**Product:** hand-cranked wheatgrass juicer for the home

**Who it is for**
- People who press a glass of wheatgrass, leafy greens or herbs each day, sometimes with small pieces of fruit.
- Fast electric juicers handle stringy grass poorly. These users want something quiet that works without power.

**What it must do**
- Take grass continuously: one hand feeds while the other cranks.
- Have a feed opening at least 75 mm across.
- Deliver juice and spent pulp at separate places. Pieces over 1.2 mm stay out of the juice.
- Let the user set how dry the pulp comes out, by hand, while working.
- Let a jam be freed by cranking backward.
- Need no more than 50 N at the hand in steady pressing.

**Where it is used**
- On household tables and worktops 10 to 50 mm thick, with at least 50 mm free underneath, measured in from the edge.
- It must not shift or tip at the full hand force, and must not mark the table.
- A glass 55 mm tall stands on the table under the juice outlet.
- Indoors, wet, with acidic juice.

**Cleaning and storage**
- Opened, rinsed under the tap and closed again after every use, without tools.
- Stored assembled in a cupboard space of 330 x 330 x 120 mm.
- Mass 3 kg at most, since it is lifted out and put away daily.

**Standards**
- Everything that touches food must suit EU Regulation 1935/2004.

**Volume and making**
- 20,000 a year.
- We are a kitchenware maker with our own presswork, welding, machining and finishing. Regular suppliers cover castings, forgings, plastics, rubber, glass, wood, springs and standard hardware.

The designer's answer:

**What grass asks of a hand press**

Grass has to be crushed slowly and squeezed hard. I assume 2.5 MPa in the packed pulp and 7 N·m at the crank. Both are estimates to be measured on the first samples. Continuous feeding rules out a ram: one of 40 mm bore would need 2.5 x 1,257 = 3.1 kN, and would stop to be emptied after every charge. A screw in a narrowing barrel feeds, crushes and expels in one motion, so I choose a single tapered auger under a feed bowl.

At 7 N·m, the 50 N limit needs a crank of at least 140 mm. I take 155 mm, which gives 7 / 0.155 = 45 N with no gearing. That radius settles the layout. With the auger 95 mm above the table, a crank that stayed over the table could be only about 82 mm long and would need 85 N. Raising the axis to 170 mm would clear the long crank, but the juicer would then stand about 373 mm high with its clamp, against 330 mm of cupboard. So the crank swings beyond the table's edge and the nose points inward.

Standing free is no option. With the grip at the top, 50 N acts 250 mm above the table and makes 12.5 N·m. The weight, about 26 N on feet reaching 51 mm out, resists with 1.3 N·m. The body therefore carries a clamp frame, with two feet spread across the auger's axis.

**Crushing without letting the charge spin**

The barrel's bore tapers at 9.8 degrees included. The auger's core goes from 20 to 13 mm and its lead from 27 to about 12 mm. Annulus times lead, before taking off the flight, is about 26 ml in the first turn and 3.2 ml in the last, or 8 to 1. Six lengthwise grooves 1.2 mm deep keep the pulp from turning with the screw. The flight is left-handed, so clockwise cranking drives pulp toward the nose.

Pulp leaves through an 11 mm passage. An M10 screw with a domed tip crosses it from above, and thread friction holds the setting. The tip reaches the passage's floor while the head is still 2.5 mm above its boss.

For straining, I could drill fine holes through the 4 mm barrel wall, but they would clog and be hard to clean. A loose strip of 0.8 mm sheet along the floor slides out instead. It has 84 holes of 1.0 mm, 66 mm² in all. A drain channel under it slopes back to the chute.

**Holding the thrust, yet opening by hand**

The plug pushes back on the auger: 2.5 MPa on about 400 mm² of bore is 1,000 N. The collar passes this to an acetal bush, whose flange sees 1,000 / 415 = 2.4 MPa. From there it goes through the cover to two M5 eye screws. With the gasket's squeeze added, I estimate 780 N a screw, or 780 / 14.2 = 55 MPa.

A large threaded ring would also close the barrel, but a big stainless thread collects pulp and can gall. Two hooked ears do better: slacken the eyes, twist the cover 30 degrees and pull it off. The screws stay in the body. The cover's spigot bottoms metal to metal, which squeezes the silicone gasket from 4 to 3.2 mm, or 20%, however hard the user tightens.

The auger is carried only at its rear, so the bush must be long and close. Its 0.06 mm play over 43.2 mm, with the spigot's play of 0.05 mm a side, lets the last full crest move 0.03 + 0.18 + 0.05 = 0.26 mm. The clearance there is 0.6 mm.

The crank also comes off by hand. A 5 mm cross pin in its hub enters a slot in the auger's end, and cranking turns it 18 degrees into hooked notches. A square end with a thumb screw would add one more loose piece to wash.

**Gripping the table**

The M8 clamp screw has a bent loop for a handle. I size the frame for 1,500 N. Its 16 x 15 mm upright, with rounded edges, is 30 mm from the screw and sees about 81 MPa. Fingers will not reach that load: I estimate 515 N from 1.5 N·m, because dry stainless threads rub hard. Soft sleeves on the feet and a swivelling pad are there to protect the table.

**How the pieces are made**

The body joins bowl, barrel, nose, chute, feet and clamp frame, so at 20,000 a year I have it investment cast in 304. Sand casting would want walls of about 5 mm. Against my 2.2 mm bowl and 4 mm barrel that adds some 0.6 kg and breaks the 3 kg limit. The bore's grooves and seats run out to the rear, so that a slide can leave the wax. The rear face and cover seat are then machined and the holes tapped.

Auger, cover and crank are cast the same way, with stock on the faces that are turned, bored or ground. The screen is pierced flat, with holes wider than the sheet is thick, and then pressed to the cone. The bush is moulded, and reamed once it is in the cover so that it runs true to the spigot. The sleeves are moulded TPE and the gasket is moulded silicone.

The outlet screw is turned from bar and the clamp screw bent from threaded rod. The grip pin and brass pad are cold headed, the grip washer is stamped, and the beech grip is turned. Eye screws, their washers and the crank pin are bought.

**Order of assembly**

1. Run the clamp screw up through the jaw and crimp the pad on. Push on the sleeves.
2. Start the eye screws, with their washers, in the lugs.
3. Slide in the screen, then the auger.
4. Press the bush into the cover, ream it and add the gasket. Twist the cover on and tighten it.
5. Put washer and grip on the grip pin, rivet it into the crank, and press in the cross pin. Twist the crank on.
6. Screw in the outlet screw.

**Check against the brief**

The model that follows still lacks the pusher, the strip's new tail and the crank lock that holds in reverse, all asked for below. All three hold up its release.

- Continuous feed, 75 mm opening: met, 87 mm. Keeping fingers off the flight is missed: it is only some 62 mm below the rim, so the instructions must warn about fingers. A pusher that the rim stops short of the flight must be supplied as well. It is one more piece to wash, and must stow in the bowl; a catch that holds it there when the juicer is lifted or tipped, yet lets go with one hand, has to be worked out.
- Separate juice and pulp: met, the nose's mouth is 91 mm from the chute's middle.
- Pieces over 1.2 mm: holes are 1.0 mm; leakage round the strip's edges and through its 3.5 mm eye is to be tested.
- Pulp dryness set by hand: met in travel, from open to the tip on the floor; the effect on pulp is to be tested.
- Backward cranking: the crank drives backward after 18 degrees of lost motion; freeing a jam is to be tested. In that position the notches no longer hold the crank on, so the auger can creep forward about 2 mm, until its tip touches the end of the throat. A lock that also holds in reverse has to be worked out before release.
- 50 N at the hand: 45 N at the assumed torque; to be tested.
- Tables of 10 to 50 mm: met; the clamp closes to less than 10 mm and opens to 55.7 mm.
- 50 mm free underneath: met; the loop reaches 43.5 mm in from an edge that touches the frame.
- No shifting or tipping: tipping is met, by my estimate; swivelling on the table isn't shown. Sideways, 515 N is twice the 255 N needed. Fore and aft, 50 N makes 4.8 N·m at mid-grip and 6.9 N·m at the grip's outer end. Feet 20 mm wide along the auger would hold only about 5 and let the juicer rock, so I make them at least 36 mm wide, to hold 515 x 18 = 9.3 N·m. That costs about 0.1 kg and some room for the glass. It rests on the estimated 515 N, so rocking is to be tested with the clamp as tight as users turn it. With the grip at the top or bottom, the 6.9 N·m twists the juicer about its clamp instead. The feet's middles are 35 mm out, so the sleeves need a friction of 6.9 / (515 x 0.035) = 0.38. That is to be measured on wet tables; if it is less, the sleeves need a compound that grips better.
- No marks on the table: to be tested.
- 55 mm glass: met, with about 62 mm under the chute. Beside the feet, a glass up to about 72 mm across can stand with its middle under the chute.
- Tool-free cleaning: missed for the strainer strip, which is drawn out with a hook through its 3.5 mm eye. It needs a tail that fingers can grasp; room for one between collar and cover, and the auger's way past it, have to be worked out. The rest opens by hand, but each eye screw needs about 0.8 N·m from the fingers, which users must try.
- Storage: met at 290 x 298 x 102 mm without the pusher, crank down and clamp set as for a 12 mm table. Fully open, the clamp makes it 342 mm high, so it must be run in first. The stowed pusher may stand at most 330 - 298 = 32 mm above the rim.
- 3 kg: estimated at 2.66 kg, which leaves 0.34 kg for the pusher and the strip's tail; to be weighed with them.
- Food contact: to be tested.
- Wet use with acidic juice: not shown; staining of the cast 304 and swelling of the beech grip on its pin are to be tested.

One further point is open: the barrel's floor goes on falling behind the chute, so up to about 3 ml of juice may stay there until rinsing. Either a way out for it is worked out, or the buyer must say whether the loss may stand; I have no answer yet.

design.py (build123d, millimetres) builds the pieces and their assembly, and ends with product, the parts list, where each made piece names the folder of its shop programs. Its other words: bodies: what moves as one, the first standing still; joins: how the copies of a body hold; joints: a tree, each at 0 in the pose drawn; holds_by: the pair that keeps a setting, or hand, or load; stops: copies that meet at the end of a range; order: each copy with the way it comes from, and how far; show: about six seconds of the product at work; stands: false if it is held, hung or bolted down; mounted: what a wall, door or bench holds; set: formed after fitting; comes_out: pulls right out; yearly: how many are made in a year; spec: the ratings, loads, sizes and flows of such a product; turn: leaves its place by turning.

FILE: design.py
"""Hand-cranked wheatgrass juicer: a tapered auger in a cast stainless body that clamps to a table's edge."""
import math
from functools import cache

from build123d import *


# Threads, ISO metric coarse: diameter, pitch
OUTLET_THREAD, CLAMP_THREAD, COVER_THREAD = (10, 1.5), (8, 1.25), (5, 0.8)

# Body. Its origin is on the auger's axis under the middle of the bowl; the nose points to -x.
NOSE_X, CONE_X, REAR_X = -135, -115, 33.5
NOSE_D, NOSE_RISE, CONE_D, REAR_D = 23, 1.5, 27.5, 53
BOSS_X, BOSS_D, BOSS_Z = -122, (21.5, 18.5), 17
RIM_D, MOUTH_D, RIM_Z, RIM_H = 93, 87, 83, 4.5
BOWL = [(22, -2), (26.5, 15), (31.5, 29), (39, 43), (44, 57), (45.5, RIM_Z - RIM_H)]  # radius, height
BOWL_ENDS = [(1, 4), (1, 30)]  # the wall's way at its foot and at the rim
LUG_D, LUG_T = 13, 5.5
LUG_Y, LUG_ROOT_D = 36, 26  # the cover's flange passes between the screws' rings however they stand; the lugs widen toward the barrel
BOWL_BLEND, COLUMN_BLEND, LUG_BLEND, BOSS_BLEND, EDGE_R = 3, 5, 2, 1.5, 1
BARREL_WALL, BOWL_WALL = 4, 2.2
OUTLET_D, THROAT_D, THROAT_X = 11, 15, (-113, -108)  # pulp passage, and the short cone that leads to it
REGISTER_D, REGISTER_L, REAR_STOCK = 48, 2.5, 1  # bored seat of the cover's spigot, and stock for facing
STOP_X = REAR_X - REGISTER_L  # the spigot bottoms here, metal on metal, which holds the cover square
RELIEF_D, RELIEF_L = 44.8, 2.8  # milled room for the cover's pilot
GROOVE_D, GROOVE_DEPTH, GROOVE_END_X = 4, 1.2, 24  # grooves that keep the pulp from turning, from the throat to the auger's collar
GROOVE_ANGLES = (55, 90, 150, 210, 270, 305)  # from straight down toward +y
DRAIN_X, DRAIN_ARC, DRAIN_DEPTH = (-103, -36), 36, 1.2  # channel under the screen, from the pressing turns down to the chute
CHUTE_X, CHUTE_DROP = -44, 9.5
CHUTE_D, CHUTE_WALL, CHUTE_SLOPE, CHUTE_ROOF_Z = 24, 2.5, 15, -16.9
CHUTE_TOP, CHUTE_LIP = (16.5, -6), (41, -31)  # y and z where the open side starts and ends
TABLE_Z, CLAMP_X = -95, 13
COLUMN_X, FRAME_X, FRAME_EDGE_R = (2.5, 27.5), (35, 51), 2.5
WAIST_Z, SHOULDER_Z, SHOULDER_R, ARCH_X, ARCH_Z, ARCH_R = -36, -75, 4, 24, -82, (3, 8)
FRAME_T, JAW_Z, JAW_D, JAW_R = 15, (-172, -158), 20, (12, 4)
FOOT = [(0, 20.5, 14, 22, 0.5), (19, 37.5, 35, 10.5, 2), (49, 36, 35, 5.5, 2)]  # y, width below and above, height, crown
SLEEVE_WALL = 2
SLEEVE_TIGHT = 0.3  # stretch a side
CATCH_Y, DIMPLE, BUMP = 28, (6, 2.8), (5, 0.8)  # diameter and height: a bump in each sleeve snaps into a drilled dimple in the sole

# Screen, in the body's coordinates: it lies along the floor, its tip under a lip of the throat and its tail under the cover's pilot
SEAT_PLAY, SEAT_ARC, LIP_X, LIP_PLAY = 0.4, 63, -111.2, 0.35
SCREEN_T, SCREEN_X, SCREEN_ARC = 0.8, (-112.5, STOP_X - SEAT_PLAY), 60
SCREEN_SINK = 0.2  # below the bore
TAIL_EYE_D, TAIL_EYE_X = 3.5, 24
HOLE_D, HOLE_PITCH, HOLE_ROWS = 1, 2.6, 5  # staggered

# Cover, along its own z from its sealing face; gasket, from its front face; bush, from the back of its flange
GASKET_GAP = 3.2
GASKET_T = 4  # drawn at its free thickness; it is squeezed to the gap when the spigot bottoms
COVER_X = REAR_X + GASKET_GAP
FLANGE_D, FLANGE_T, COVER_CONE_D, COVER_CONE_L, NECK_D, COVER_L = 54, 6, 37, 15, 25, 32
EAR_Y, EAR_ROOT, EAR_TIP = LUG_Y + 8, 10, 8
HOOK_W, HOOK_ARC = 6, 30  # slots that let the cover twist off its slackened screws
SPIGOT_D, SPIGOT_L, SPIGOT_EDGE = REGISTER_D - 0.1, COVER_X - STOP_X, 0.4
PILOT_D, PILOT_L = 44.2, 2.5  # reaches into the bore, and keeps the screen's tail on its bed
FRONT_L = SPIGOT_L + PILOT_L
BUSH_BORE, BUSH_SEAT, BUSH_DRAFT, BUSH_TIGHT, BUSH_PROUD = 16, 20.5, 0.6, 0.1, 0.5
BUSH_FLANGE_D, BUSH_FLANGE_T = 28, 2.5
KEYS, KEY_SLOTS = (3.4, 25, 4), (4, 26, 5)  # width, span, length: two keys keep the bush from turning in the cover
BUSH_L = FRONT_L + COVER_L + BUSH_PROUD

# Auger, along its own z from the back of its collar; the bush carries its journal closely enough to keep the flight off the barrel
AUGER_X = COVER_X - FRONT_L - BUSH_FLANGE_T
AUGER_L, COLLAR_T, CORE_D, TIP_D, TIP_L = 137, 4, (20, 13), 10, 5
FLIGHT_PLAY, CREST_W, FLANK, ROOT_R = 0.6, 2.5, 26, 2
LEAD, TURNS = (27, 10), 8  # left hand, at the collar and at the end of the turns, a little past the tip
JOURNAL_D, END_FLOAT = BUSH_BORE - 0.06, 0.8
NOTCH_W, NOTCH_DEPTH, TWIST = 5.2, 7, 18  # twist lock: the crank's pin enters a slot, and cranking turns it so many degrees into a hooked notch
SLOT_DEPTH = 10

# Crank, along its own z from the hub's front face; its arm points to +x
CRANK_X = COVER_X + COVER_L + BUSH_PROUD + END_FLOAT
HUB_D, HUB_L, HUB_STEP_D, HUB_STEP_L, HUB_BOSS = 25, 17.5, 21, 2, (9, 0.6)
SOCKET_D, SOCKET_L = BUSH_BORE, 14.5
CRANK_PIN, CRANK_PIN_Z, CRANK_PIN_TIGHT = (5, 24), 7, 0.02  # ISO 2338 5 x 24, pressed across the socket
CRANK_PIN_HOLE_L, CRANK_PIN_TURN = 24.2, -25  # its hole is blind, and opens on the hub's far side
CRANK_PIN_PLACE = Rot(0, 0, CRANK_PIN_TURN) * Pos(-HUB_D / 2, 0, CRANK_PIN_Z) * Rot(0, 90, 0)
CRANK_R, EYE_D, EYE_Z, ARM_T, ARM_BLEND = 155, 16, (-14, -2), 7, 1
ARM = [(7, 7.5), (40, 5.5), (75, 0.5), (110, -5), (135, -7.5), (CRANK_R, -8)]  # radius, z
ARM_W = (18, 13)  # at the hub and at the eye
JOURNAL_L = CRANK_X + CRANK_PIN_Z + NOTCH_DEPTH - AUGER_X

# Grip and its pin, along their own z from the crank's eye, parallel to the auger
GRIP_L, GRIP_EDGE = 82, 1
GRIP = [(13, GRIP_L), (26, 51), (20, 26), (21, 2)]  # diameter, z
PIN_D, PIN_HEAD, RIVET_HEAD, GRIP_WASHER = 8, (11, 2.5), (9, 1.5), (8.2, 12, 1)
GRIP_BORE, GRIP_FLOAT, PIN_TAIL = 8.5, 1, 6.5
PIN_L = GRIP_L + GRIP_FLOAT + GRIP_WASHER[2]

# Outlet screw, cover screws, clamp screw and pad
KNOB_D, KNOB_H, KNOB_EDGE, KNOB_LIFT = 19, 11.5, 0.6, 7
KNURL_L, KNURL_DEPTH, KNURL_TEETH, KNURL_ROWS, KNURL_STEP = 9.6, 0.4, 32, range(-3, 4), 1.15
KNURL_ROOT_R = KNOB_D / 2 - KNURL_DEPTH
OUTLET_SCREW_L, RUN_OUT = 23.5, 1.5
RING_R, RING_T, RING_Z, RING_TURN, COVER_SCREW_L = 5.5, 4, 10.5, 25, 18
RING_FOOT_D, RING_FOOT_T, RING_POINT_Z = 8, 1.5, 1.3  # the collar that bears on the washer, and where the eye's legs meet
COVER_THREAD_L = 16
WASHER = (5.3, 10, 1)  # ISO 7089 M5
LOOP_W, LOOP_R, LOOP_TURN = 43, 8, 23
LOOP_OPEN = 6  # from the shank's line to the end of the loop
CLAMP_L, CLAMP_THREAD_L = 73, 72
PEG_D, PEG_Z, PEG_NECK_D, PEG_NECK_Z, PEG_EDGE = 6.2, 4, 4.6, (-0.5, 2), 0.3  # from the pad's back; the peg's end face pushes the pad
PAD_D, PAD_H, PAD_RIM, PAD_COLLAR_D, PAD_PLAY = 24, 7, 2.5, 9.2, 0.4
TABLE_T = 12  # the table that the clamp is set to

PAD_Z = TABLE_Z - TABLE_T - PAD_H
AXIS_Z = CLAMP_L + 3 * LOOP_R + CLAMP_THREAD[0] / 2 - PAD_Z
SOLE_Z = TABLE_Z + SLEEVE_WALL
CONE_ANGLE = math.degrees(math.atan((REAR_D - CONE_D) / 2 / (REAR_X - CONE_X)))
ON_START = (Align.CENTER, Align.CENTER, Align.MIN)


def barrel_r(x):
    return (CONE_D + (REAR_D - CONE_D) * (x - CONE_X) / (REAR_X - CONE_X)) / 2


def bore_r(x):
    return barrel_r(x) - BARREL_WALL


def screen_r(x):
    return bore_r(x) + SCREEN_SINK


def bed_r(x):
    return screen_r(x) + SCREEN_T


def crest_r(z):
    return bore_r(AUGER_X + z) - FLIGHT_PLAY


def core_r(z):
    return (CORE_D[0] + (CORE_D[0] - CORE_D[1]) * z / AUGER_L) / 2


def seat_r(depth):
    """The bush's seat in the cover narrows with the bush's draft."""
    return BUSH_SEAT / 2 - depth * math.tan(math.radians(BUSH_DRAFT))


def flight_z(turn):
    return CREST_W - LEAD[0] * turn + (LEAD[0] - LEAD[1]) * turn ** 2 / (2 * TURNS)


def axial_plane(angle):
    """Through the barrel's axis: its y points that many degrees from straight down toward +y."""
    return Plane((0, 0, 0), x_dir=(1, 0, 0), z_dir=Vector(0, 1, 0).rotate(Axis.X, angle))


def sector(outline, arc, middle=0):
    """An outline of (x, radius), revolved through an arc about the barrel's axis."""
    with BuildPart() as part:
        with BuildSketch(axial_plane(middle - arc / 2)):
            Polygon(*outline, align=None)
        revolve(axis=Axis.X, revolution_arc=arc)
    return part.part


def corner(sketch, *at):
    return sketch.vertices().sort_by_distance((*at, 0))[0]


def drilled(d, depth):
    """The room that a drill with a point of 118 degrees leaves."""
    with BuildPart() as room:
        with BuildSketch(Plane.XZ):
            Polygon((0, 0), (d / 2, 0), (d / 2, depth - 0.3 * d), (0, depth), align=None)
        revolve(axis=Axis.Z)
    return room.part


def foot_section(y, below, above, height, crown, grow=0):
    """A flat sole, leaning sides and a crowned top."""
    with BuildSketch(Plane.XZ.offset(-y)) as section:
        with BuildLine():
            side = height + grow - crown
            outline = Polyline((-above / 2 - grow, side), (-below / 2 - grow, -grow), (below / 2 + grow, -grow), (above / 2 + grow, side))
            ThreePointArc(outline @ 1, (0, height + grow), outline @ 0)
        make_face()
        fillet(section.vertices(), 1 + grow / 4)
    return section.sketch


def frame():
    """Column, clamp frame and jaw."""
    with BuildPart() as part:
        with BuildSketch(Plane.XZ) as side:
            with BuildLine():
                outline = Polyline((COLUMN_X[1], WAIST_Z), (COLUMN_X[1], 0), (COLUMN_X[0], 0), (COLUMN_X[0], SOLE_Z), (ARCH_X, SOLE_Z),
                                   (ARCH_X, ARCH_Z), (FRAME_X[0], ARCH_Z), (FRAME_X[0], JAW_Z[1]), (CLAMP_X, JAW_Z[1]),
                                   (CLAMP_X, JAW_Z[0]), (FRAME_X[1], JAW_Z[0]), (FRAME_X[1], SHOULDER_Z))
                TangentArc(outline @ 0, outline @ 1, tangent=(0, -1))
            make_face()
            for x, z, r in ((ARCH_X, ARCH_Z, ARCH_R[0]), (FRAME_X[0], ARCH_Z, ARCH_R[1]), (FRAME_X[0], JAW_Z[1], JAW_R[1]),
                            (FRAME_X[1], JAW_Z[0], JAW_R[0]), (FRAME_X[1], SHOULDER_Z, SHOULDER_R)):
                fillet(corner(side, x, z), r)
        extrude(amount=FRAME_T / 2, both=True)
        fillet(part.faces().filter_by(Plane.XZ).edges(), FRAME_EDGE_R)
        with Locations((CLAMP_X, 0, JAW_Z[0])):
            Cylinder(JAW_D / 2, JAW_Z[1] - JAW_Z[0], align=ON_START)
        foot = loft([Pos(CLAMP_X, 0, SOLE_Z) * foot_section(*row) for row in FOOT], ruled=True)
        mirror(foot, Plane.XZ)
    return part.part


def nose():
    """With the outlet screw's boss; it stands a little above the axis, so that juice runs back."""
    with BuildPart() as part:
        with BuildSketch(Plane.YZ.offset(NOSE_X)):
            with Locations((0, NOSE_RISE)):
                Circle(NOSE_D / 2)
        extrude(amount=2 * (CONE_X - NOSE_X))
        with Locations((BOSS_X, 0, NOSE_RISE)):
            Cone(BOSS_D[0] / 2, BOSS_D[1] / 2, BOSS_Z - NOSE_RISE, align=ON_START, rotation=(0, 0, 90))
        fillet(part.edges(Select.NEW), BOSS_BLEND)
        fillet([part.edges().sort_by(Axis.X)[0], part.edges().sort_by(Axis.Z)[-1]], EDGE_R)
    return part.part


def chute_trough(inset):
    """The chute's U, run out from under the barrel."""
    with BuildPart() as trough:
        with BuildSketch(axial_plane(-CHUTE_SLOPE)):
            with Locations((CHUTE_X, CHUTE_DROP)):
                Circle(CHUTE_D / 2 - inset)
                Rectangle(CHUTE_D - 2 * inset, CHUTE_DROP, align=(Align.CENTER, Align.MAX))
        extrude(amount=2 * CHUTE_LIP[0])
    return trough.part


def chute_side():
    """All that lies behind the chute's slanting, open side."""
    with BuildPart() as side:
        with BuildSketch(Plane.YZ.offset(CHUTE_X)):
            Polygon((-CHUTE_D, 0), (-CHUTE_D, -AXIS_Z), (CHUTE_LIP[0], -AXIS_Z), CHUTE_LIP, CHUTE_TOP, (0, 0), align=None)
        extrude(amount=CHUTE_D, both=True)
    return side.part


@cache
def body_outside():
    """The casting before its hollows."""
    rear = REAR_X + REAR_STOCK
    with BuildPart() as body:
        # Barrel, blended into the column
        with BuildSketch(axial_plane(90)) as barrel:
            Polygon((CONE_X, 0), (rear, 0), (rear, barrel_r(rear)), (CONE_X, CONE_D / 2), align=None)
            fillet(corner(barrel, CONE_X, CONE_D / 2), 1.5)
        revolve(axis=Axis.X)
        add(frame())
        fillet([edge for edge in body.edges(Select.NEW) if edge.center().Z > WAIST_Z], COLUMN_BLEND)
        # Bowl with its beaded rim
        with BuildSketch(Plane.XZ) as bowl:
            with BuildLine():
                Spline(*BOWL, tangents=BOWL_ENDS)
                Polyline(BOWL[-1], (RIM_D / 2, BOWL[-1][1] + 1), (RIM_D / 2, RIM_Z), (0, RIM_Z), (0, BOWL[0][1]), BOWL[0])
            make_face()
            fillet(bowl.vertices().group_by(Axis.X)[-1], 1.5)
        revolve(axis=Axis.Z)
        fillet(body.edges(Select.NEW), BOWL_BLEND)
        add(nose())
        # The two lugs of the cover screws
        with BuildSketch(Plane.YZ.offset(rear)):
            Circle(LUG_ROOT_D / 2)
            with GridLocations(2 * LUG_Y, 0, 2, 1):
                Circle(LUG_D / 2)
            make_hull()
        lugs = extrude(amount=-LUG_T - REAR_STOCK, mode=Mode.PRIVATE)
        add(lugs.fillet(LUG_BLEND, lugs.faces().sort_by(Axis.X)[0].edges()))
        fillet([edge for edge in body.edges(Select.NEW) if edge.center().X < rear - 0.1], LUG_BLEND)
        # Juice chute; its closed end is the swelling under the barrel
        add((chute_trough(0) - chute_trough(CHUTE_WALL)) & chute_side())
        with Locations(axial_plane(-CHUTE_SLOPE).from_local_coords((CHUTE_X, CHUTE_DROP))):
            Sphere(CHUTE_D / 2 - 0.05)
    return body.part


def screen_seat():
    """The screen's bed, which starts in a pocket under the lip, and the drain beneath it; each runs out at an even radius."""
    tip, roof = SCREEN_X[0] - SEAT_PLAY, screen_r(SCREEN_X[0]) - LIP_PLAY
    inside, drain = OUTLET_D / 2, [(x, bed_r(x) + DRAIN_DEPTH) for x in DRAIN_X]
    with BuildPart() as seat:
        add(sector([(tip, bed_r(tip)), (STOP_X, bed_r(STOP_X)), (COVER_X, bed_r(STOP_X)), (COVER_X, inside), (LIP_X, inside), (LIP_X, roof), (tip, roof)], SEAT_ARC))
        add(sector([*drain, (0, drain[1][1]), (0, inside), (DRAIN_X[0], inside)], DRAIN_ARC))
    return seat.part


def groove():
    """It follows the cone at its full depth, and runs out at an even radius."""
    front, back = (axial_plane(0).from_local_coords((x, bore_r(x) + GROOVE_DEPTH - GROOVE_D / 2)) for x in (THROAT_X[1] + 1, REAR_X))
    with BuildPart() as part:
        with BuildSketch(Plane(front, z_dir=back - front)):
            Circle(GROOVE_D / 2)
        extrude(amount=(back - front).length)
        Cylinder(bore_r(GROOVE_END_X), -2 * NOSE_X, rotation=(0, 90, 90), mode=Mode.INTERSECT)
    return part.part


@cache
def barrel_room(past):
    """Bore, pulp passage, grooves and the screen's seat; all of them run out toward the rear, where stock stays for the cover's seat."""
    rear = REAR_X + past
    with BuildPart() as room:
        with BuildSketch(axial_plane(180)):
            Polygon((THROAT_X[0], 0), (rear, 0), (rear, bore_r(AUGER_X)), *[(x, bore_r(x)) for x in (AUGER_X, THROAT_X[1])], (THROAT_X[0], THROAT_D / 2), align=None)
        revolve(axis=Axis.X)
        with BuildSketch(Plane.YZ.offset(NOSE_X - past)):
            with Locations((0, NOSE_RISE)):
                Circle(OUTLET_D / 2)
        extrude(amount=THROAT_X[1] - NOSE_X + past)
        add([groove().rotate(Axis.X, angle) for angle in GROOVE_ANGLES])
        add(screen_seat())
    return room.part


@cache
def bowl_room(past):
    with BuildPart() as room:
        with BuildSketch(Plane.XZ):
            with BuildLine():
                wall = Spline((BOWL[0][0] - BARREL_WALL, BOWL[0][1]), *[(r - BOWL_WALL, z + 1) for r, z in BOWL[1:-1]], (MOUTH_D / 2, RIM_Z), tangents=BOWL_ENDS)
                top = RIM_Z + past
                Polyline(wall @ 1, ((wall @ 1).X + 1, top), (0, top), (0, (wall @ 0).Y), wall @ 0)
            make_face()
        revolve(axis=Axis.Z)
    return room.part


@cache
def chute_room():
    """The chute reaches in under the barrel's wall, and opens the drain's floor."""
    with BuildPart() as room:
        add(chute_trough(CHUTE_WALL))
        split(bisect_by=Plane(Pos(CHUTE_X, 0, CHUTE_ROOF_Z) * Rot(0, CONE_ANGLE, 0)), keep=Keep.BOTTOM)
    return room.part


def make_body():
    with BuildPart() as body:
        add(body_outside())
        for room in (barrel_room(2), bowl_room(2), chute_room()):
            add(room, mode=Mode.SUBTRACT)
        with BuildSketch(Plane.YZ.offset(REAR_X)):
            Rectangle(2 * EAR_Y, REAR_D + 4)
        extrude(amount=2 * REAR_STOCK, mode=Mode.SUBTRACT)
        with Locations(Plane.YZ.offset(REAR_X)):
            Cylinder(REGISTER_D / 2, 2 * REGISTER_L, mode=Mode.SUBTRACT)
            Cylinder(RELIEF_D / 2, 2 * (REGISTER_L + RELIEF_L), mode=Mode.SUBTRACT)
            with GridLocations(2 * LUG_Y, 0, 2, 1):
                Cylinder(COVER_THREAD[0] / 2, 3 * LUG_T, mode=Mode.SUBTRACT)
        with Locations((BOSS_X, 0, NOSE_RISE)):
            Cylinder(OUTLET_THREAD[0] / 2, BOSS_Z, align=ON_START, mode=Mode.SUBTRACT)
        with Locations((CLAMP_X, 0, JAW_Z[0])):
            Cylinder(CLAMP_THREAD[0] / 2, JAW_Z[1] - JAW_Z[0], align=ON_START, mode=Mode.SUBTRACT)
        with Locations((CLAMP_X, -CATCH_Y, SOLE_Z), (CLAMP_X, CATCH_Y, SOLE_Z)):
            add(drilled(*DIMPLE), mode=Mode.SUBTRACT)
    return body.part


def screen_holes():
    """Diameter, x and angle of each hole: a field that widens with the drain under it, and the eye that the screen is pulled out by."""
    holes = [(TAIL_EYE_D, TAIL_EYE_X, 0)]
    for row in range(-(HOLE_ROWS // 2), HOLE_ROWS // 2 + 1):
        across = row * HOLE_PITCH * math.sin(math.radians(60))
        for step in range(1, int((DRAIN_X[1] - DRAIN_X[0]) / HOLE_PITCH)):
            x = DRAIN_X[0] + (step + row % 2 / 2) * HOLE_PITCH
            if math.degrees((abs(across) + HOLE_D / 2) / bed_r(x)) < DRAIN_ARC / 2:
                holes.append((HOLE_D, x, math.degrees(across / bed_r(x))))
    return holes


def make_screen():
    with BuildPart() as screen:
        add(sector([*[(x, screen_r(x)) for x in SCREEN_X], *[(x, bed_r(x)) for x in reversed(SCREEN_X)]], SCREEN_ARC))
        add([axial_plane(angle) * Pos(x, screen_r(x)) * Cylinder(d / 2, 4 * SCREEN_T, rotation=(90, 0, 0), mode=Mode.PRIVATE) for d, x, angle in screen_holes()], mode=Mode.SUBTRACT)
    return screen.part


def flight_section(z):
    """A trapezoid with rounded roots; it stands on a foot sunk in the core, and reaches 1 past the crest."""
    root, top = core_r(z) - 0.2, crest_r(z) + 1
    root_w, top_w = (CREST_W / 2 + (crest_r(z) - r) * math.tan(math.radians(FLANK)) for r in (root, top))
    side = [(root - 1, root_w + ROOT_R), (root, root_w + ROOT_R), (root, root_w), (top, top_w)]
    with BuildSketch() as section:
        Polygon(*[(r, z - w) for r, w in side], *[(r, z + w) for r, w in reversed(side)], align=None)
        fillet([corner(section, root, z + way * root_w) for way in (-1, 1)], ROOT_R)
    return section.sketch


def flight_turn(first):
    """One turn of the left-hand flight, whose lead shortens evenly toward the tip."""
    with BuildPart() as part:
        for step in range(17):
            turn = first + step / 16
            with BuildSketch(Plane.YZ.rotated((0, 0, 360 * turn))):
                add(flight_section(flight_z(turn)))
        loft()
    return part.part

@cache
def auger_blank(stock=0, crest_stock=0):
    """Core, collar, flight and journal, with stock on the faces that are machined."""
    tip_z = TIP_L - AUGER_L + crest_stock
    with BuildPart() as auger:
        with BuildSketch(Plane.XZ):
            Polygon((0, -AUGER_L - LEAD[1]), (core_r(-AUGER_L - LEAD[1]), -AUGER_L - LEAD[1]), (core_r(-COLLAR_T), -COLLAR_T), (REAR_D / 2, -COLLAR_T), (REAR_D / 2, LEAD[0]), (0, LEAD[0]), align=None)
        revolve(axis=Axis.Z)
        add([flight_turn(first) for first in range(TURNS)])
        with BuildSketch(Plane.XZ):
            Polygon((0, -AUGER_L), (TIP_D / 2, -AUGER_L), (crest_r(tip_z) + crest_stock, tip_z), (crest_r(stock) + crest_stock, stock), (0, stock), align=None)
        revolve(axis=Axis.Z, mode=Mode.INTERSECT)
        Cylinder(JOURNAL_D / 2 + stock, JOURNAL_L + stock, align=ON_START)
    return auger.part


def make_auger():
    with BuildPart() as auger:
        add(auger_blank())
        chamfer(auger.edges().sort_by(Axis.Z)[-1], 0.5)
        with Locations((0, 0, JOURNAL_L - NOTCH_DEPTH)):
            Cylinder(NOTCH_W / 2, 2 * JOURNAL_D, rotation=(0, 90, 0), mode=Mode.SUBTRACT)
        with Locations((0, 0, JOURNAL_L)):
            Box(2 * JOURNAL_D, NOTCH_W, 2 * SLOT_DEPTH, rotation=(0, 0, TWIST), mode=Mode.SUBTRACT)
    return auger.part


def cover_outside(stock=0):
    """With stock on pilot, spigot and sealing face."""
    pilot, spigot, cone_z = PILOT_D / 2 + stock, SPIGOT_D / 2 + stock, FLANGE_T + COVER_CONE_L
    with BuildPart() as cover:
        with BuildSketch(Plane.XY.offset(-stock)) as ears:
            with BuildSketch(mode=Mode.PRIVATE) as ear:
                Polygon((EAR_ROOT, 0), (-EAR_TIP, 0), (-EAR_TIP, -EAR_Y), (EAR_ROOT, -EAR_Y), align=None)
                fillet(corner(ear, -EAR_TIP, -EAR_Y), 4)
                fillet(corner(ear, EAR_ROOT, -EAR_Y), 1.5)
                SlotArc(Edge.make_circle(LUG_Y, start_angle=270 - HOOK_ARC, end_angle=270), HOOK_W, mode=Mode.SUBTRACT)
            with PolarLocations(0, 2):
                add(ear.sketch)
            Circle(FLANGE_D / 2)
            fillet(ears.vertices().filter_by(lambda v: abs(math.hypot(v.X, v.Y) - FLANGE_D / 2) < 0.01), 1.2)
        extrude(amount=FLANGE_T + stock)
        fillet(cover.faces().sort_by(Axis.Z)[-1].edges(), 0.8)
        with BuildSketch(Plane.XZ) as boss:
            Polygon((0, -FRONT_L - stock), (pilot, -FRONT_L - stock), (pilot, -SPIGOT_L - stock), (spigot, -SPIGOT_L - stock), (spigot, FLANGE_T),
                    (COVER_CONE_D / 2, FLANGE_T), (NECK_D / 2, cone_z), (NECK_D / 2, COVER_L), (0, COVER_L), align=None)
            fillet([corner(boss, COVER_CONE_D / 2, FLANGE_T), corner(boss, NECK_D / 2, cone_z)], 1.5)
            fillet(corner(boss, NECK_D / 2, COVER_L), 0.8)
            chamfer([corner(boss, pilot, -FRONT_L - stock), corner(boss, spigot, -SPIGOT_L - stock)], SPIGOT_EDGE)
        revolve(axis=Axis.Z)
    return cover.part


def bush_seat(stock=0):
    with BuildPart() as seat:
        with Locations((0, 0, -FRONT_L - stock)):
            Cone(seat_r(0) - stock, seat_r(FRONT_L + COVER_L) - stock, stock + FRONT_L + COVER_L, align=ON_START)
    return seat.part


def key_slots(stock=0):
    with BuildPart() as slots:
        with BuildSketch(Plane.XY.offset(-FRONT_L - stock)):
            RectangleRounded(*KEY_SLOTS[:2], 0.8)
        extrude(amount=KEY_SLOTS[2] + stock)
    return slots.part


def make_cover():
    with BuildPart() as cover:
        add(cover_outside())
        add(bush_seat(), mode=Mode.SUBTRACT)
        chamfer(cover.edges().group_by(Axis.Z)[0].sort_by(SortBy.LENGTH)[0], 0.5)
        add(key_slots(), mode=Mode.SUBTRACT)
    return cover.part


def make_gasket():
    with BuildPart() as gasket:
        with BuildSketch():
            Circle(FLANGE_D / 2)
            Circle(SPIGOT_D / 2, mode=Mode.SUBTRACT)
        extrude(amount=GASKET_T)
    return gasket.part


def bush_outside():
    with BuildPart() as bush:
        Cone(seat_r(0) + BUSH_TIGHT / 2, seat_r(BUSH_L) + BUSH_TIGHT / 2, BUSH_L, align=ON_START)
        chamfer(bush.edges().sort_by(Axis.Z)[-1], 0.3)
        with Locations((0, 0, -BUSH_FLANGE_T)):
            Cylinder(BUSH_FLANGE_D / 2, BUSH_FLANGE_T, align=ON_START)
        with BuildSketch():
            RectangleRounded(*KEYS[:2], 0.5)
        extrude(amount=KEYS[2], taper=BUSH_DRAFT)
    return bush.part


def make_bush():
    with BuildPart() as bush:
        add(bush_outside())
        Hole(BUSH_BORE / 2)
    return bush.part


def crank_outside():
    with BuildPart() as crank:
        with BuildSketch(Plane.XZ) as hub:
            Polygon((0, 0), (HUB_STEP_D / 2, 0), (HUB_STEP_D / 2, HUB_STEP_L), (HUB_D / 2, HUB_STEP_L), (HUB_D / 2, HUB_L),
                    (HUB_BOSS[0] / 2, HUB_L), (HUB_BOSS[0] / 2 - HUB_BOSS[1], HUB_L + HUB_BOSS[1]), (0, HUB_L + HUB_BOSS[1]), align=None)
            fillet(hub.vertices().group_by(Axis.X)[-1], 1)
        revolve(axis=Axis.Z)
        with Locations((CRANK_R, 0, EYE_Z[0])):
            eye = Cylinder(EYE_D / 2, EYE_Z[1] - EYE_Z[0], align=ON_START, mode=Mode.PRIVATE)
        add(eye.fillet(1, eye.edges().filter_by(GeomType.CIRCLE)))
        for r, z in ARM:
            with BuildSketch(Plane.YZ.offset(r)):
                with Locations((0, z)):
                    RectangleRounded(ARM_W[0] + (ARM_W[1] - ARM_W[0]) * r / CRANK_R, ARM_T, 3)
        loft()
        fillet(crank.edges(Select.NEW), ARM_BLEND)
    return crank.part


def make_crank():
    with BuildPart() as crank:
        add(crank_outside())
        Cylinder(SOCKET_D / 2, SOCKET_L, align=ON_START, mode=Mode.SUBTRACT)
        with Locations(CRANK_PIN_PLACE):
            add(drilled(CRANK_PIN[0] - CRANK_PIN_TIGHT, CRANK_PIN_HOLE_L + 0.3 * CRANK_PIN[0]), mode=Mode.SUBTRACT)
        with Locations((CRANK_R, 0, EYE_Z[1])):
            CounterSinkHole(PIN_TAIL / 2, PIN_D / 2, counter_sink_angle=90)
    return crank.part


def grip_arcs():
    """The grip's outline from its small end: an arc through the first three rows, then one tangent arc to each further row."""
    points = [(d / 2, z) for d, z in GRIP]
    with BuildLine() as outline:
        arc = ThreePointArc(*points[:3])
        for point in points[3:]:
            arc = TangentArc(arc @ 1, point, tangent=arc % 1)
    return outline.edges().sort_by(Axis.Y, reverse=True)


def make_grip():
    (end_d, _), (flare_d, flare_z) = GRIP[0], GRIP[-1]
    with BuildPart() as grip:
        with BuildSketch(Plane.XZ):
            with BuildLine():
                add(grip_arcs())
                Polyline((flare_d / 2, flare_z), (flare_d / 2, GRIP_EDGE), (flare_d / 2 - GRIP_EDGE, 0), (0, 0), (0, GRIP_L), (end_d / 2, GRIP_L))
            make_face()
        revolve(axis=Axis.Z)
        Hole(GRIP_BORE / 2)
    return grip.part


def pin_outline(tail_l, tail_d=PIN_TAIL):
    """Radius and z of the grip pin, from its tail to the top of its head."""
    tail, shank, head, top = tail_d / 2, PIN_D / 2, PIN_HEAD[0] / 2, PIN_L + PIN_HEAD[1]
    return [(0, -tail_l), (tail, -tail_l), (tail, tail - shank), (shank, 0), (shank, PIN_L), (head, PIN_L), (head, top - 1.2), (head - 0.6, top - 0.5), (head - 2, top), (0, top)]


def make_grip_pin():
    eye_l = EYE_Z[1] - EYE_Z[0]
    with BuildPart() as pin:
        with BuildSketch(Plane.XZ):
            Polygon(*pin_outline(eye_l), align=None)
        revolve(axis=Axis.Z)
        with Locations((0, 0, -eye_l - RIVET_HEAD[1])):
            Cylinder(RIVET_HEAD[0] / 2, RIVET_HEAD[1], align=ON_START)
        fillet(pin.edges().sort_by(Axis.Z)[0], 1)
    return pin.part


def make_washer(bore, outside, thickness):
    with BuildPart() as washer:
        Cylinder(outside / 2, thickness, align=ON_START)
        Hole(bore / 2)
    return washer.part


def make_grip_washer():
    return make_washer(*GRIP_WASHER)


def make_crank_pin():
    with BuildPart() as pin:
        Cylinder(CRANK_PIN[0] / 2, CRANK_PIN[1], align=ON_START)
        chamfer(pin.edges().filter_by(GeomType.CIRCLE), 0.5)
    return pin.part


def knurl_tooth():
    """One pyramid of the diamond knurl, on +x."""
    with BuildPart() as tooth:
        for r, size in ((KNURL_ROOT_R - 0.05, 0.96), (KNOB_D / 2, 0.25)):
            wide, high = size * math.pi * KNURL_ROOT_R / KNURL_TEETH, size * KNURL_STEP
            with BuildSketch(Plane.YZ.offset(r)):
                Polygon((wide, 0), (0, high), (-wide, 0), (0, -high), align=None)
        loft(ruled=True)
    return tooth.part


def make_outlet_screw():
    """From the underside of the head; the ball end narrows the pulp passage."""
    r, tooth = OUTLET_THREAD[0] / 2, knurl_tooth()
    with BuildPart() as screw:
        with BuildSketch(Plane.XZ) as side:
            with BuildLine():
                outline = Polyline((0, -OUTLET_SCREW_L), (0, KNOB_H), (KNOB_D / 2, KNOB_H), (KNOB_D / 2, 0), (r, 0), (r, r - OUTLET_SCREW_L))
                RadiusArc(outline @ 1, outline @ 0, r)
            make_face()
            chamfer(side.vertices().group_by(Axis.X)[-1], KNOB_EDGE)
            with Locations((KNOB_D / 2 - KNURL_DEPTH / 2, KNOB_H / 2)):
                Trapezoid(KNURL_L, KNURL_DEPTH, 30, rotation=90, mode=Mode.SUBTRACT)
        revolve(axis=Axis.Z)
        with Locations([Pos(0, 0, KNOB_H / 2 + row * KNURL_STEP) * Rot(0, 0, 180 * row / KNURL_TEETH) for row in KNURL_ROWS]), PolarLocations(0, KNURL_TEETH):
            add(tooth)
    return screw.part


def make_cover_screw():
    """From the face that bears on the washer; the eye runs to a point at the collar."""
    lean = math.degrees(math.asin(RING_R / (RING_Z - RING_POINT_Z)))
    with BuildPart() as screw:
        with BuildLine(Plane.XZ):
            leg = PolarLine((0, RING_POINT_Z), RING_R / math.tan(math.radians(lean)), 90 - lean)
            JernArc(leg @ 1, leg % 1, RING_R, 90 + lean)
        with BuildSketch(Pos(0, 0, RING_POINT_Z) * Rot(0, lean, 0)):
            Circle(RING_T / 2)
        sweep()
        split(bisect_by=Plane.YZ)
        mirror(about=Plane.YZ)
        Cylinder(RING_FOOT_D / 2, RING_FOOT_T, align=ON_START)
        with Locations((0, 0, -COVER_SCREW_L)):
            Cylinder(COVER_THREAD[0] / 2, COVER_SCREW_L, align=ON_START)
        chamfer(screw.edges().sort_by(Axis.Z)[0], 0.5)
    return screw.part


def loop_bends():
    """The clamp screw's handle: each bend's angle, and the straight after it."""
    bar = LOOP_W - CLAMP_THREAD[0] - 2 * LOOP_R
    return [(-90, bar / 2 - LOOP_R), (180, bar), (180, bar / 2 - LOOP_OPEN)]


def make_clamp_screw():
    """From the pad's back."""
    with BuildPart() as screw:
        with BuildLine(Plane.XZ):
            run = Line((0, PEG_NECK_Z[0]), (0, -CLAMP_L))
            for angle, straight in loop_bends():
                bend = JernArc(run @ 1, run % 1, LOOP_R, angle)
                run = Line(bend @ 1, bend @ 1 + (bend % 1) * straight)
        with BuildSketch(Plane.XY.offset(PEG_NECK_Z[0])):
            Circle(CLAMP_THREAD[0] / 2)
        sweep()
        with Locations((0, 0, PEG_NECK_Z[0])):
            Cylinder(PEG_NECK_D / 2, PEG_NECK_Z[1] - PEG_NECK_Z[0], align=ON_START)
        with Locations((0, 0, PEG_NECK_Z[1])):
            Cylinder(PEG_D / 2, PEG_Z - PEG_NECK_Z[1], align=ON_START)
        chamfer(screw.edges().sort_by(Axis.Z)[-1], PEG_EDGE)
    return screw.part


def pad_outline(mouth_d):
    """Radius and z of the pad. Its collar is straight as headed, and keeps its section as its mouth is crimped into the peg's neck."""
    socket_d, bend_z = PEG_D + PAD_PLAY, PEG_NECK_Z[1]
    lip_d = math.sqrt(PAD_COLLAR_D ** 2 - socket_d ** 2 + mouth_d ** 2)
    return [(0, PEG_Z), (socket_d / 2, PEG_Z), (socket_d / 2, bend_z), (mouth_d / 2, 0), (lip_d / 2, 0), (PAD_COLLAR_D / 2, bend_z),
            (PAD_D / 2, PAD_H - PAD_RIM), (PAD_D / 2, PAD_H - 0.5), (PAD_D / 2 - 0.5, PAD_H), (0, PAD_H)]


def make_clamp_pad():
    with BuildPart() as pad:
        with BuildSketch(Plane.XZ):
            Polygon(*pad_outline(PEG_NECK_D + PAD_PLAY), align=None)
        revolve(axis=Axis.Z)
    return pad.part


def sleeve_outside():
    tip = (FOOT[2][0] + SLEEVE_WALL, *FOOT[2][1:])
    with BuildPart() as sleeve:
        loft([foot_section(*row, grow=SLEEVE_WALL) for row in (FOOT[1], tip)])
        fillet(sleeve.faces().sort_by(Axis.Y)[-1].edges(), 0.8)
    return sleeve.part


def sleeve_room():
    with BuildPart() as room:
        loft([foot_section(*row, grow=-SLEEVE_TIGHT) for row in FOOT[1:]])
        with Locations((0, CATCH_Y, 0)):
            Cone(BUMP[0] / 2, BUMP[0] / 2 - BUMP[1], BUMP[1], align=ON_START, mode=Mode.SUBTRACT)
    return room.part


def make_foot_sleeve():
    with BuildPart() as sleeve:
        add(sleeve_outside())
        add(sleeve_room(), mode=Mode.SUBTRACT)
    return sleeve.part


GRIP_X, GRIP_Z = CRANK_X + EYE_Z[1], AXIS_Z - CRANK_R
WASHER_X = COVER_X + FLANGE_T

if __name__ == "__main__":
    def on_axis(x, y=0, z=AXIS_Z):
        return Pos(x, y, z) * Rot(0, 90, 0)

    cover_screw, washer, sleeve = make_cover_screw(), make_washer(*WASHER), make_foot_sleeve()
    assembly = Compound(children=[
        Pos(0, 0, AXIS_Z) * make_body(),  # Body-1
        Pos(0, 0, AXIS_Z) * make_screen(),  # Screen-1
        on_axis(AUGER_X) * Rot(0, 0, CRANK_PIN_TURN) * make_auger(),  # Auger-1
        on_axis(COVER_X) * make_cover(),  # Cover-1
        on_axis(REAR_X - (GASKET_T - GASKET_GAP) / 2) * make_gasket(),  # Gasket-1
        on_axis(COVER_X - FRONT_L) * make_bush(),  # Bush-1
        *[on_axis(WASHER_X, y) * washer for y in (-LUG_Y, LUG_Y)],  # Cover washer
        *[on_axis(WASHER_X + WASHER[2], y) * Rot(0, 0, RING_TURN - 90) * cover_screw for y in (-LUG_Y, LUG_Y)],  # Cover screw
        on_axis(CRANK_X) * make_crank(),  # Crank-1
        on_axis(CRANK_X) * CRANK_PIN_PLACE * make_crank_pin(),  # Crank pin-1
        on_axis(GRIP_X, z=GRIP_Z) * make_grip_pin(),  # Grip pin-1
        on_axis(GRIP_X + GRIP_FLOAT / 2, z=GRIP_Z) * make_grip(),  # Grip-1
        on_axis(GRIP_X + GRIP_L + GRIP_FLOAT, z=GRIP_Z) * make_grip_washer(),  # Grip washer-1
        Pos(BOSS_X, 0, AXIS_Z + BOSS_Z + KNOB_LIFT) * make_outlet_screw(),  # Outlet screw-1
        Pos(CLAMP_X, 0, AXIS_Z + PAD_Z) * Rot(0, 0, LOOP_TURN) * make_clamp_screw(),  # Clamp screw-1
        Pos(CLAMP_X, 0, AXIS_Z + PAD_Z) * make_clamp_pad(),  # Clamp pad-1
        *[Pos(CLAMP_X, 0, AXIS_Z + SOLE_Z) * Rot(0, 0, turn) * sleeve for turn in (0, 180)],  # Foot sleeve
    ])


def stainless(folder, finish="stainless steel", **more):
    return {"folder": folder, "material": "stainless steel 304", "finish": finish, **more}


def thread(size, male, start, end):
    return {"male": male, "d": size[0], "pitch": size[1], "from": start, "to": end}


def degrees(travel, size):
    return 360 * travel / size[1]


CLAMP_RANGE = [degrees(JAW_Z[1] - PAD_Z, CLAMP_THREAD), degrees(TABLE_T + SLEEVE_WALL, CLAMP_THREAD)]
OUTLET_GAP = BOSS_Z + KNOB_LIFT - OUTLET_SCREW_L - (NOSE_RISE - OUTLET_D / 2)
OUTLET_RANGE = [degrees(-OUTLET_GAP, OUTLET_THREAD), degrees(OUTLET_SCREW_L - KNOB_LIFT, OUTLET_THREAD)]
REAR, UP = [1, 0, 0], [0, 0, 1]

product = {
    "name": "Hand-cranked wheatgrass juicer",
    "yearly": 20000,
    "pieces": {
        "Body": stainless("body", "polished stainless steel", threads=[
            thread(OUTLET_THREAD, False, [BOSS_X, 0, BOSS_Z], [BOSS_X, 0, NOSE_RISE]),
            thread(CLAMP_THREAD, False, [CLAMP_X, 0, JAW_Z[0]], [CLAMP_X, 0, JAW_Z[1]]),
            *[thread(COVER_THREAD, False, [REAR_X, y, 0], [REAR_X - LUG_T, y, 0]) for y in (-LUG_Y, LUG_Y)]]),
        "Screen": stainless("screen"),
        "Auger": stainless("auger"),
        "Cover": stainless("cover", "polished stainless steel"),
        "Gasket": {"folder": "gasket", "material": "silicone", "finish": "#e4e1d8 rubber"},
        "Bush": {"folder": "bush", "material": "acetal (POM)", "finish": "white plastic"},
        "Cover washer": {"bought": "ISO7089 M5", "material": "stainless steel 304", "finish": "stainless steel"},
        "Cover screw": {"bought": "eye screw with collar M5 x 18, eye 7, stainless A2", "material": "stainless steel 304", "finish": "stainless steel", "grams": 7,
                        "threads": [thread(COVER_THREAD, True, [0, 0, -COVER_SCREW_L], [0, 0, COVER_THREAD_L - COVER_SCREW_L])]},
        "Crank": stainless("crank", "polished stainless steel"),
        "Crank pin": {"bought": "ISO2338 5x24", "material": "stainless steel 304", "finish": "stainless steel"},
        "Grip pin": stainless("grip_pin", set=True),
        "Grip": {"folder": "grip", "material": "beech", "finish": "beech"},
        "Grip washer": stainless("grip_washer"),
        "Outlet screw": stainless("outlet_screw", threads=[thread(OUTLET_THREAD, True, [0, 0, -RUN_OUT], [0, 0, -OUTLET_SCREW_L])]),
        "Clamp screw": stainless("clamp_screw", threads=[thread(CLAMP_THREAD, True, [0, 0, PEG_NECK_Z[0]], [0, 0, -CLAMP_THREAD_L])]),
        "Clamp pad": {"folder": "clamp_pad", "material": "brass C260", "finish": "nickel", "set": True},
        "Foot sleeve": {"folder": "foot_sleeve", "material": "TPE", "finish": "white plastic"},
    },
    "bodies": {
        "frame": ["Body-1"],
        "auger": ["Auger-1"],
        "handle": ["Crank-1", "Crank pin-1", "Grip pin-1", "Grip washer-1"],
        "grip": ["Grip-1"],
        "outlet screw": ["Outlet screw-1"],
        "clamp screw": ["Clamp screw-1"],
        "pad": ["Clamp pad-1"],
    },
    "joins": [["Bush-1", "Cover-1", "press"], ["Crank pin-1", "Crank-1", "press"], ["Grip pin-1", "Crank-1", "stake"],
              ["Foot sleeve-1", "Body-1", "snap"], ["Foot sleeve-2", "Body-1", "snap"]],
    "joints": [
        {"name": "crank", "type": "hinge", "on": "frame", "moves": "auger", "at": [COVER_X, 0, AXIS_Z], "axis": [-1, 0, 0], "holds_by": "hand"},
        {"name": "twist lock", "type": "hinge", "on": "auger", "moves": "handle", "at": [CRANK_X + CRANK_PIN_Z, 0, AXIS_Z], "axis": REAR, "range": [0, TWIST], "holds_by": "hand"},
        {"name": "grip", "type": "hinge", "on": "handle", "moves": "grip", "at": [GRIP_X + GRIP_L / 2, 0, GRIP_Z], "axis": REAR},
        {"name": "outlet", "type": "screw", "on": "frame", "moves": "outlet screw", "at": [BOSS_X, 0, AXIS_Z + BOSS_Z], "axis": UP, "pitch": OUTLET_THREAD[1], "range": OUTLET_RANGE, "comes_out": True},
        {"name": "clamp", "type": "screw", "on": "frame", "moves": "clamp screw", "at": [CLAMP_X, 0, AXIS_Z + JAW_Z[1]], "axis": UP, "pitch": CLAMP_THREAD[1], "range": CLAMP_RANGE},
        {"name": "pad", "type": "hinge", "on": "clamp screw", "moves": "pad", "at": [CLAMP_X, 0, AXIS_Z + PAD_Z], "axis": UP},
    ],
    "stops": [
        *[{"joint": "twist lock", "at": end, "between": ["Crank pin-1", "Auger-1"]} for end in (0, TWIST)],
        {"joint": "outlet", "at": OUTLET_RANGE[0], "between": ["Outlet screw-1", "Body-1"]},
        *[{"joint": "clamp", "at": end, "between": ["Clamp pad-1", "Body-1"]} for end in CLAMP_RANGE],
    ],

    # Screws are turned in, not pushed; for washing, crank and cover twist off as they go on here, and the cover screws stay in their lugs
    "order": [
        {"put": ["Body-1"]},
        {"put": ["Clamp screw-1"], "from": [0, 0, -1], "travel": 70},
        {"put": ["Clamp pad-1"], "path": [[0, 0, 8], [-50, 0, 0]]},
        {"put": ["Foot sleeve-1"], "from": [0, 1, 0], "travel": 40},
        {"put": ["Foot sleeve-2"], "from": [0, -1, 0], "travel": 40},
        *[step for k in (1, 2) for step in (
            {"group": f"screw {k}", "steps": [{"put": [f"Cover screw-{k}"]}, {"put": [f"Cover washer-{k}"], "from": [-1, 0, 0], "travel": 20}]},
            {"put": [f"@screw {k}"], "from": REAR, "travel": 20})],
        {"put": ["Screen-1"], "from": REAR, "travel": 160},
        {"put": ["Auger-1"], "from": REAR, "travel": 160},
        {"group": "cover", "steps": [
            {"put": ["Cover-1"]},
            {"put": ["Bush-1"], "from": [-1, 0, 0], "travel": 45},
            {"put": ["Gasket-1"], "from": [-1, 0, 0], "travel": 15}]},
        {"put": ["@cover"], "turn": {"at": [COVER_X, 0, AXIS_Z], "axis": REAR, "angle": HOOK_ARC}, "from": REAR, "travel": 65},
        {"group": "crank", "steps": [
            {"put": ["Grip pin-1"]},
            {"put": ["Grip washer-1"], "from": [-1, 0, 0], "travel": 105},
            {"put": ["Grip-1"], "from": [-1, 0, 0], "travel": 105},
            {"put": ["Crank-1"], "from": [-1, 0, 0], "travel": 25},
            {"put": ["Crank pin-1"], "from": list(Vector(UP).rotate(Axis.X, CRANK_PIN_TURN)), "travel": 30}]},
        {"put": ["@crank"], "turn": {"at": [CRANK_X, 0, AXIS_Z], "axis": REAR, "angle": TWIST}, "from": REAR, "travel": 35},
        {"put": ["Outlet screw-1"], "from": UP, "travel": 20},
    ],
    "show": [
        {"move": {"clamp": -1080}, "seconds": 0.7},
        {"move": {"clamp": 0}, "seconds": 0.7},
        {"move": {"outlet": -720}, "seconds": 0.8},
        {"move": {"crank": 1080, "grip": 1080}, "seconds": 4, "steady": True},
    ],
    "spec": {
        "size": [None, None, 300], "grams": 2660,
        "work": [{"drive": "crank", "by": "hand", "out": "crank", "travel": 360, "newtons": 7000}],
        "loads": [
            {"joint": "crank", "newton_metres": 7},
            {"on": "Grip-1", "newtons": 50, "way": [0, 1, 0]},
            {"on": "Auger-1", "newtons": 1000, "way": REAR},
            {"on": "Clamp pad-1", "newtons": 1500, "way": [0, 0, -1]}],
        # Bowl, chute and nose are open to the air; only the plug of pulp in the cone's tip is under pressure, some 25 bar
        "flows": [
            {"of": "juice", "bar": 0, "in": [0, 0, AXIS_Z + RIM_Z - 5], "out": [CHUTE_X, 12, AXIS_Z + CHUTE_ROOF_Z - 2.5], "bore": HOLE_D},
            {"of": "pulp", "bar": 0, "in": [0, 0, AXIS_Z + RIM_Z - 5], "out": [NOSE_X + 2, 0, AXIS_Z + NOSE_RISE], "bore": 2}],
    },
    "stands": False,
    "mounted": ["Foot sleeve-1", "Foot sleeve-2", "Clamp pad-1"],
}
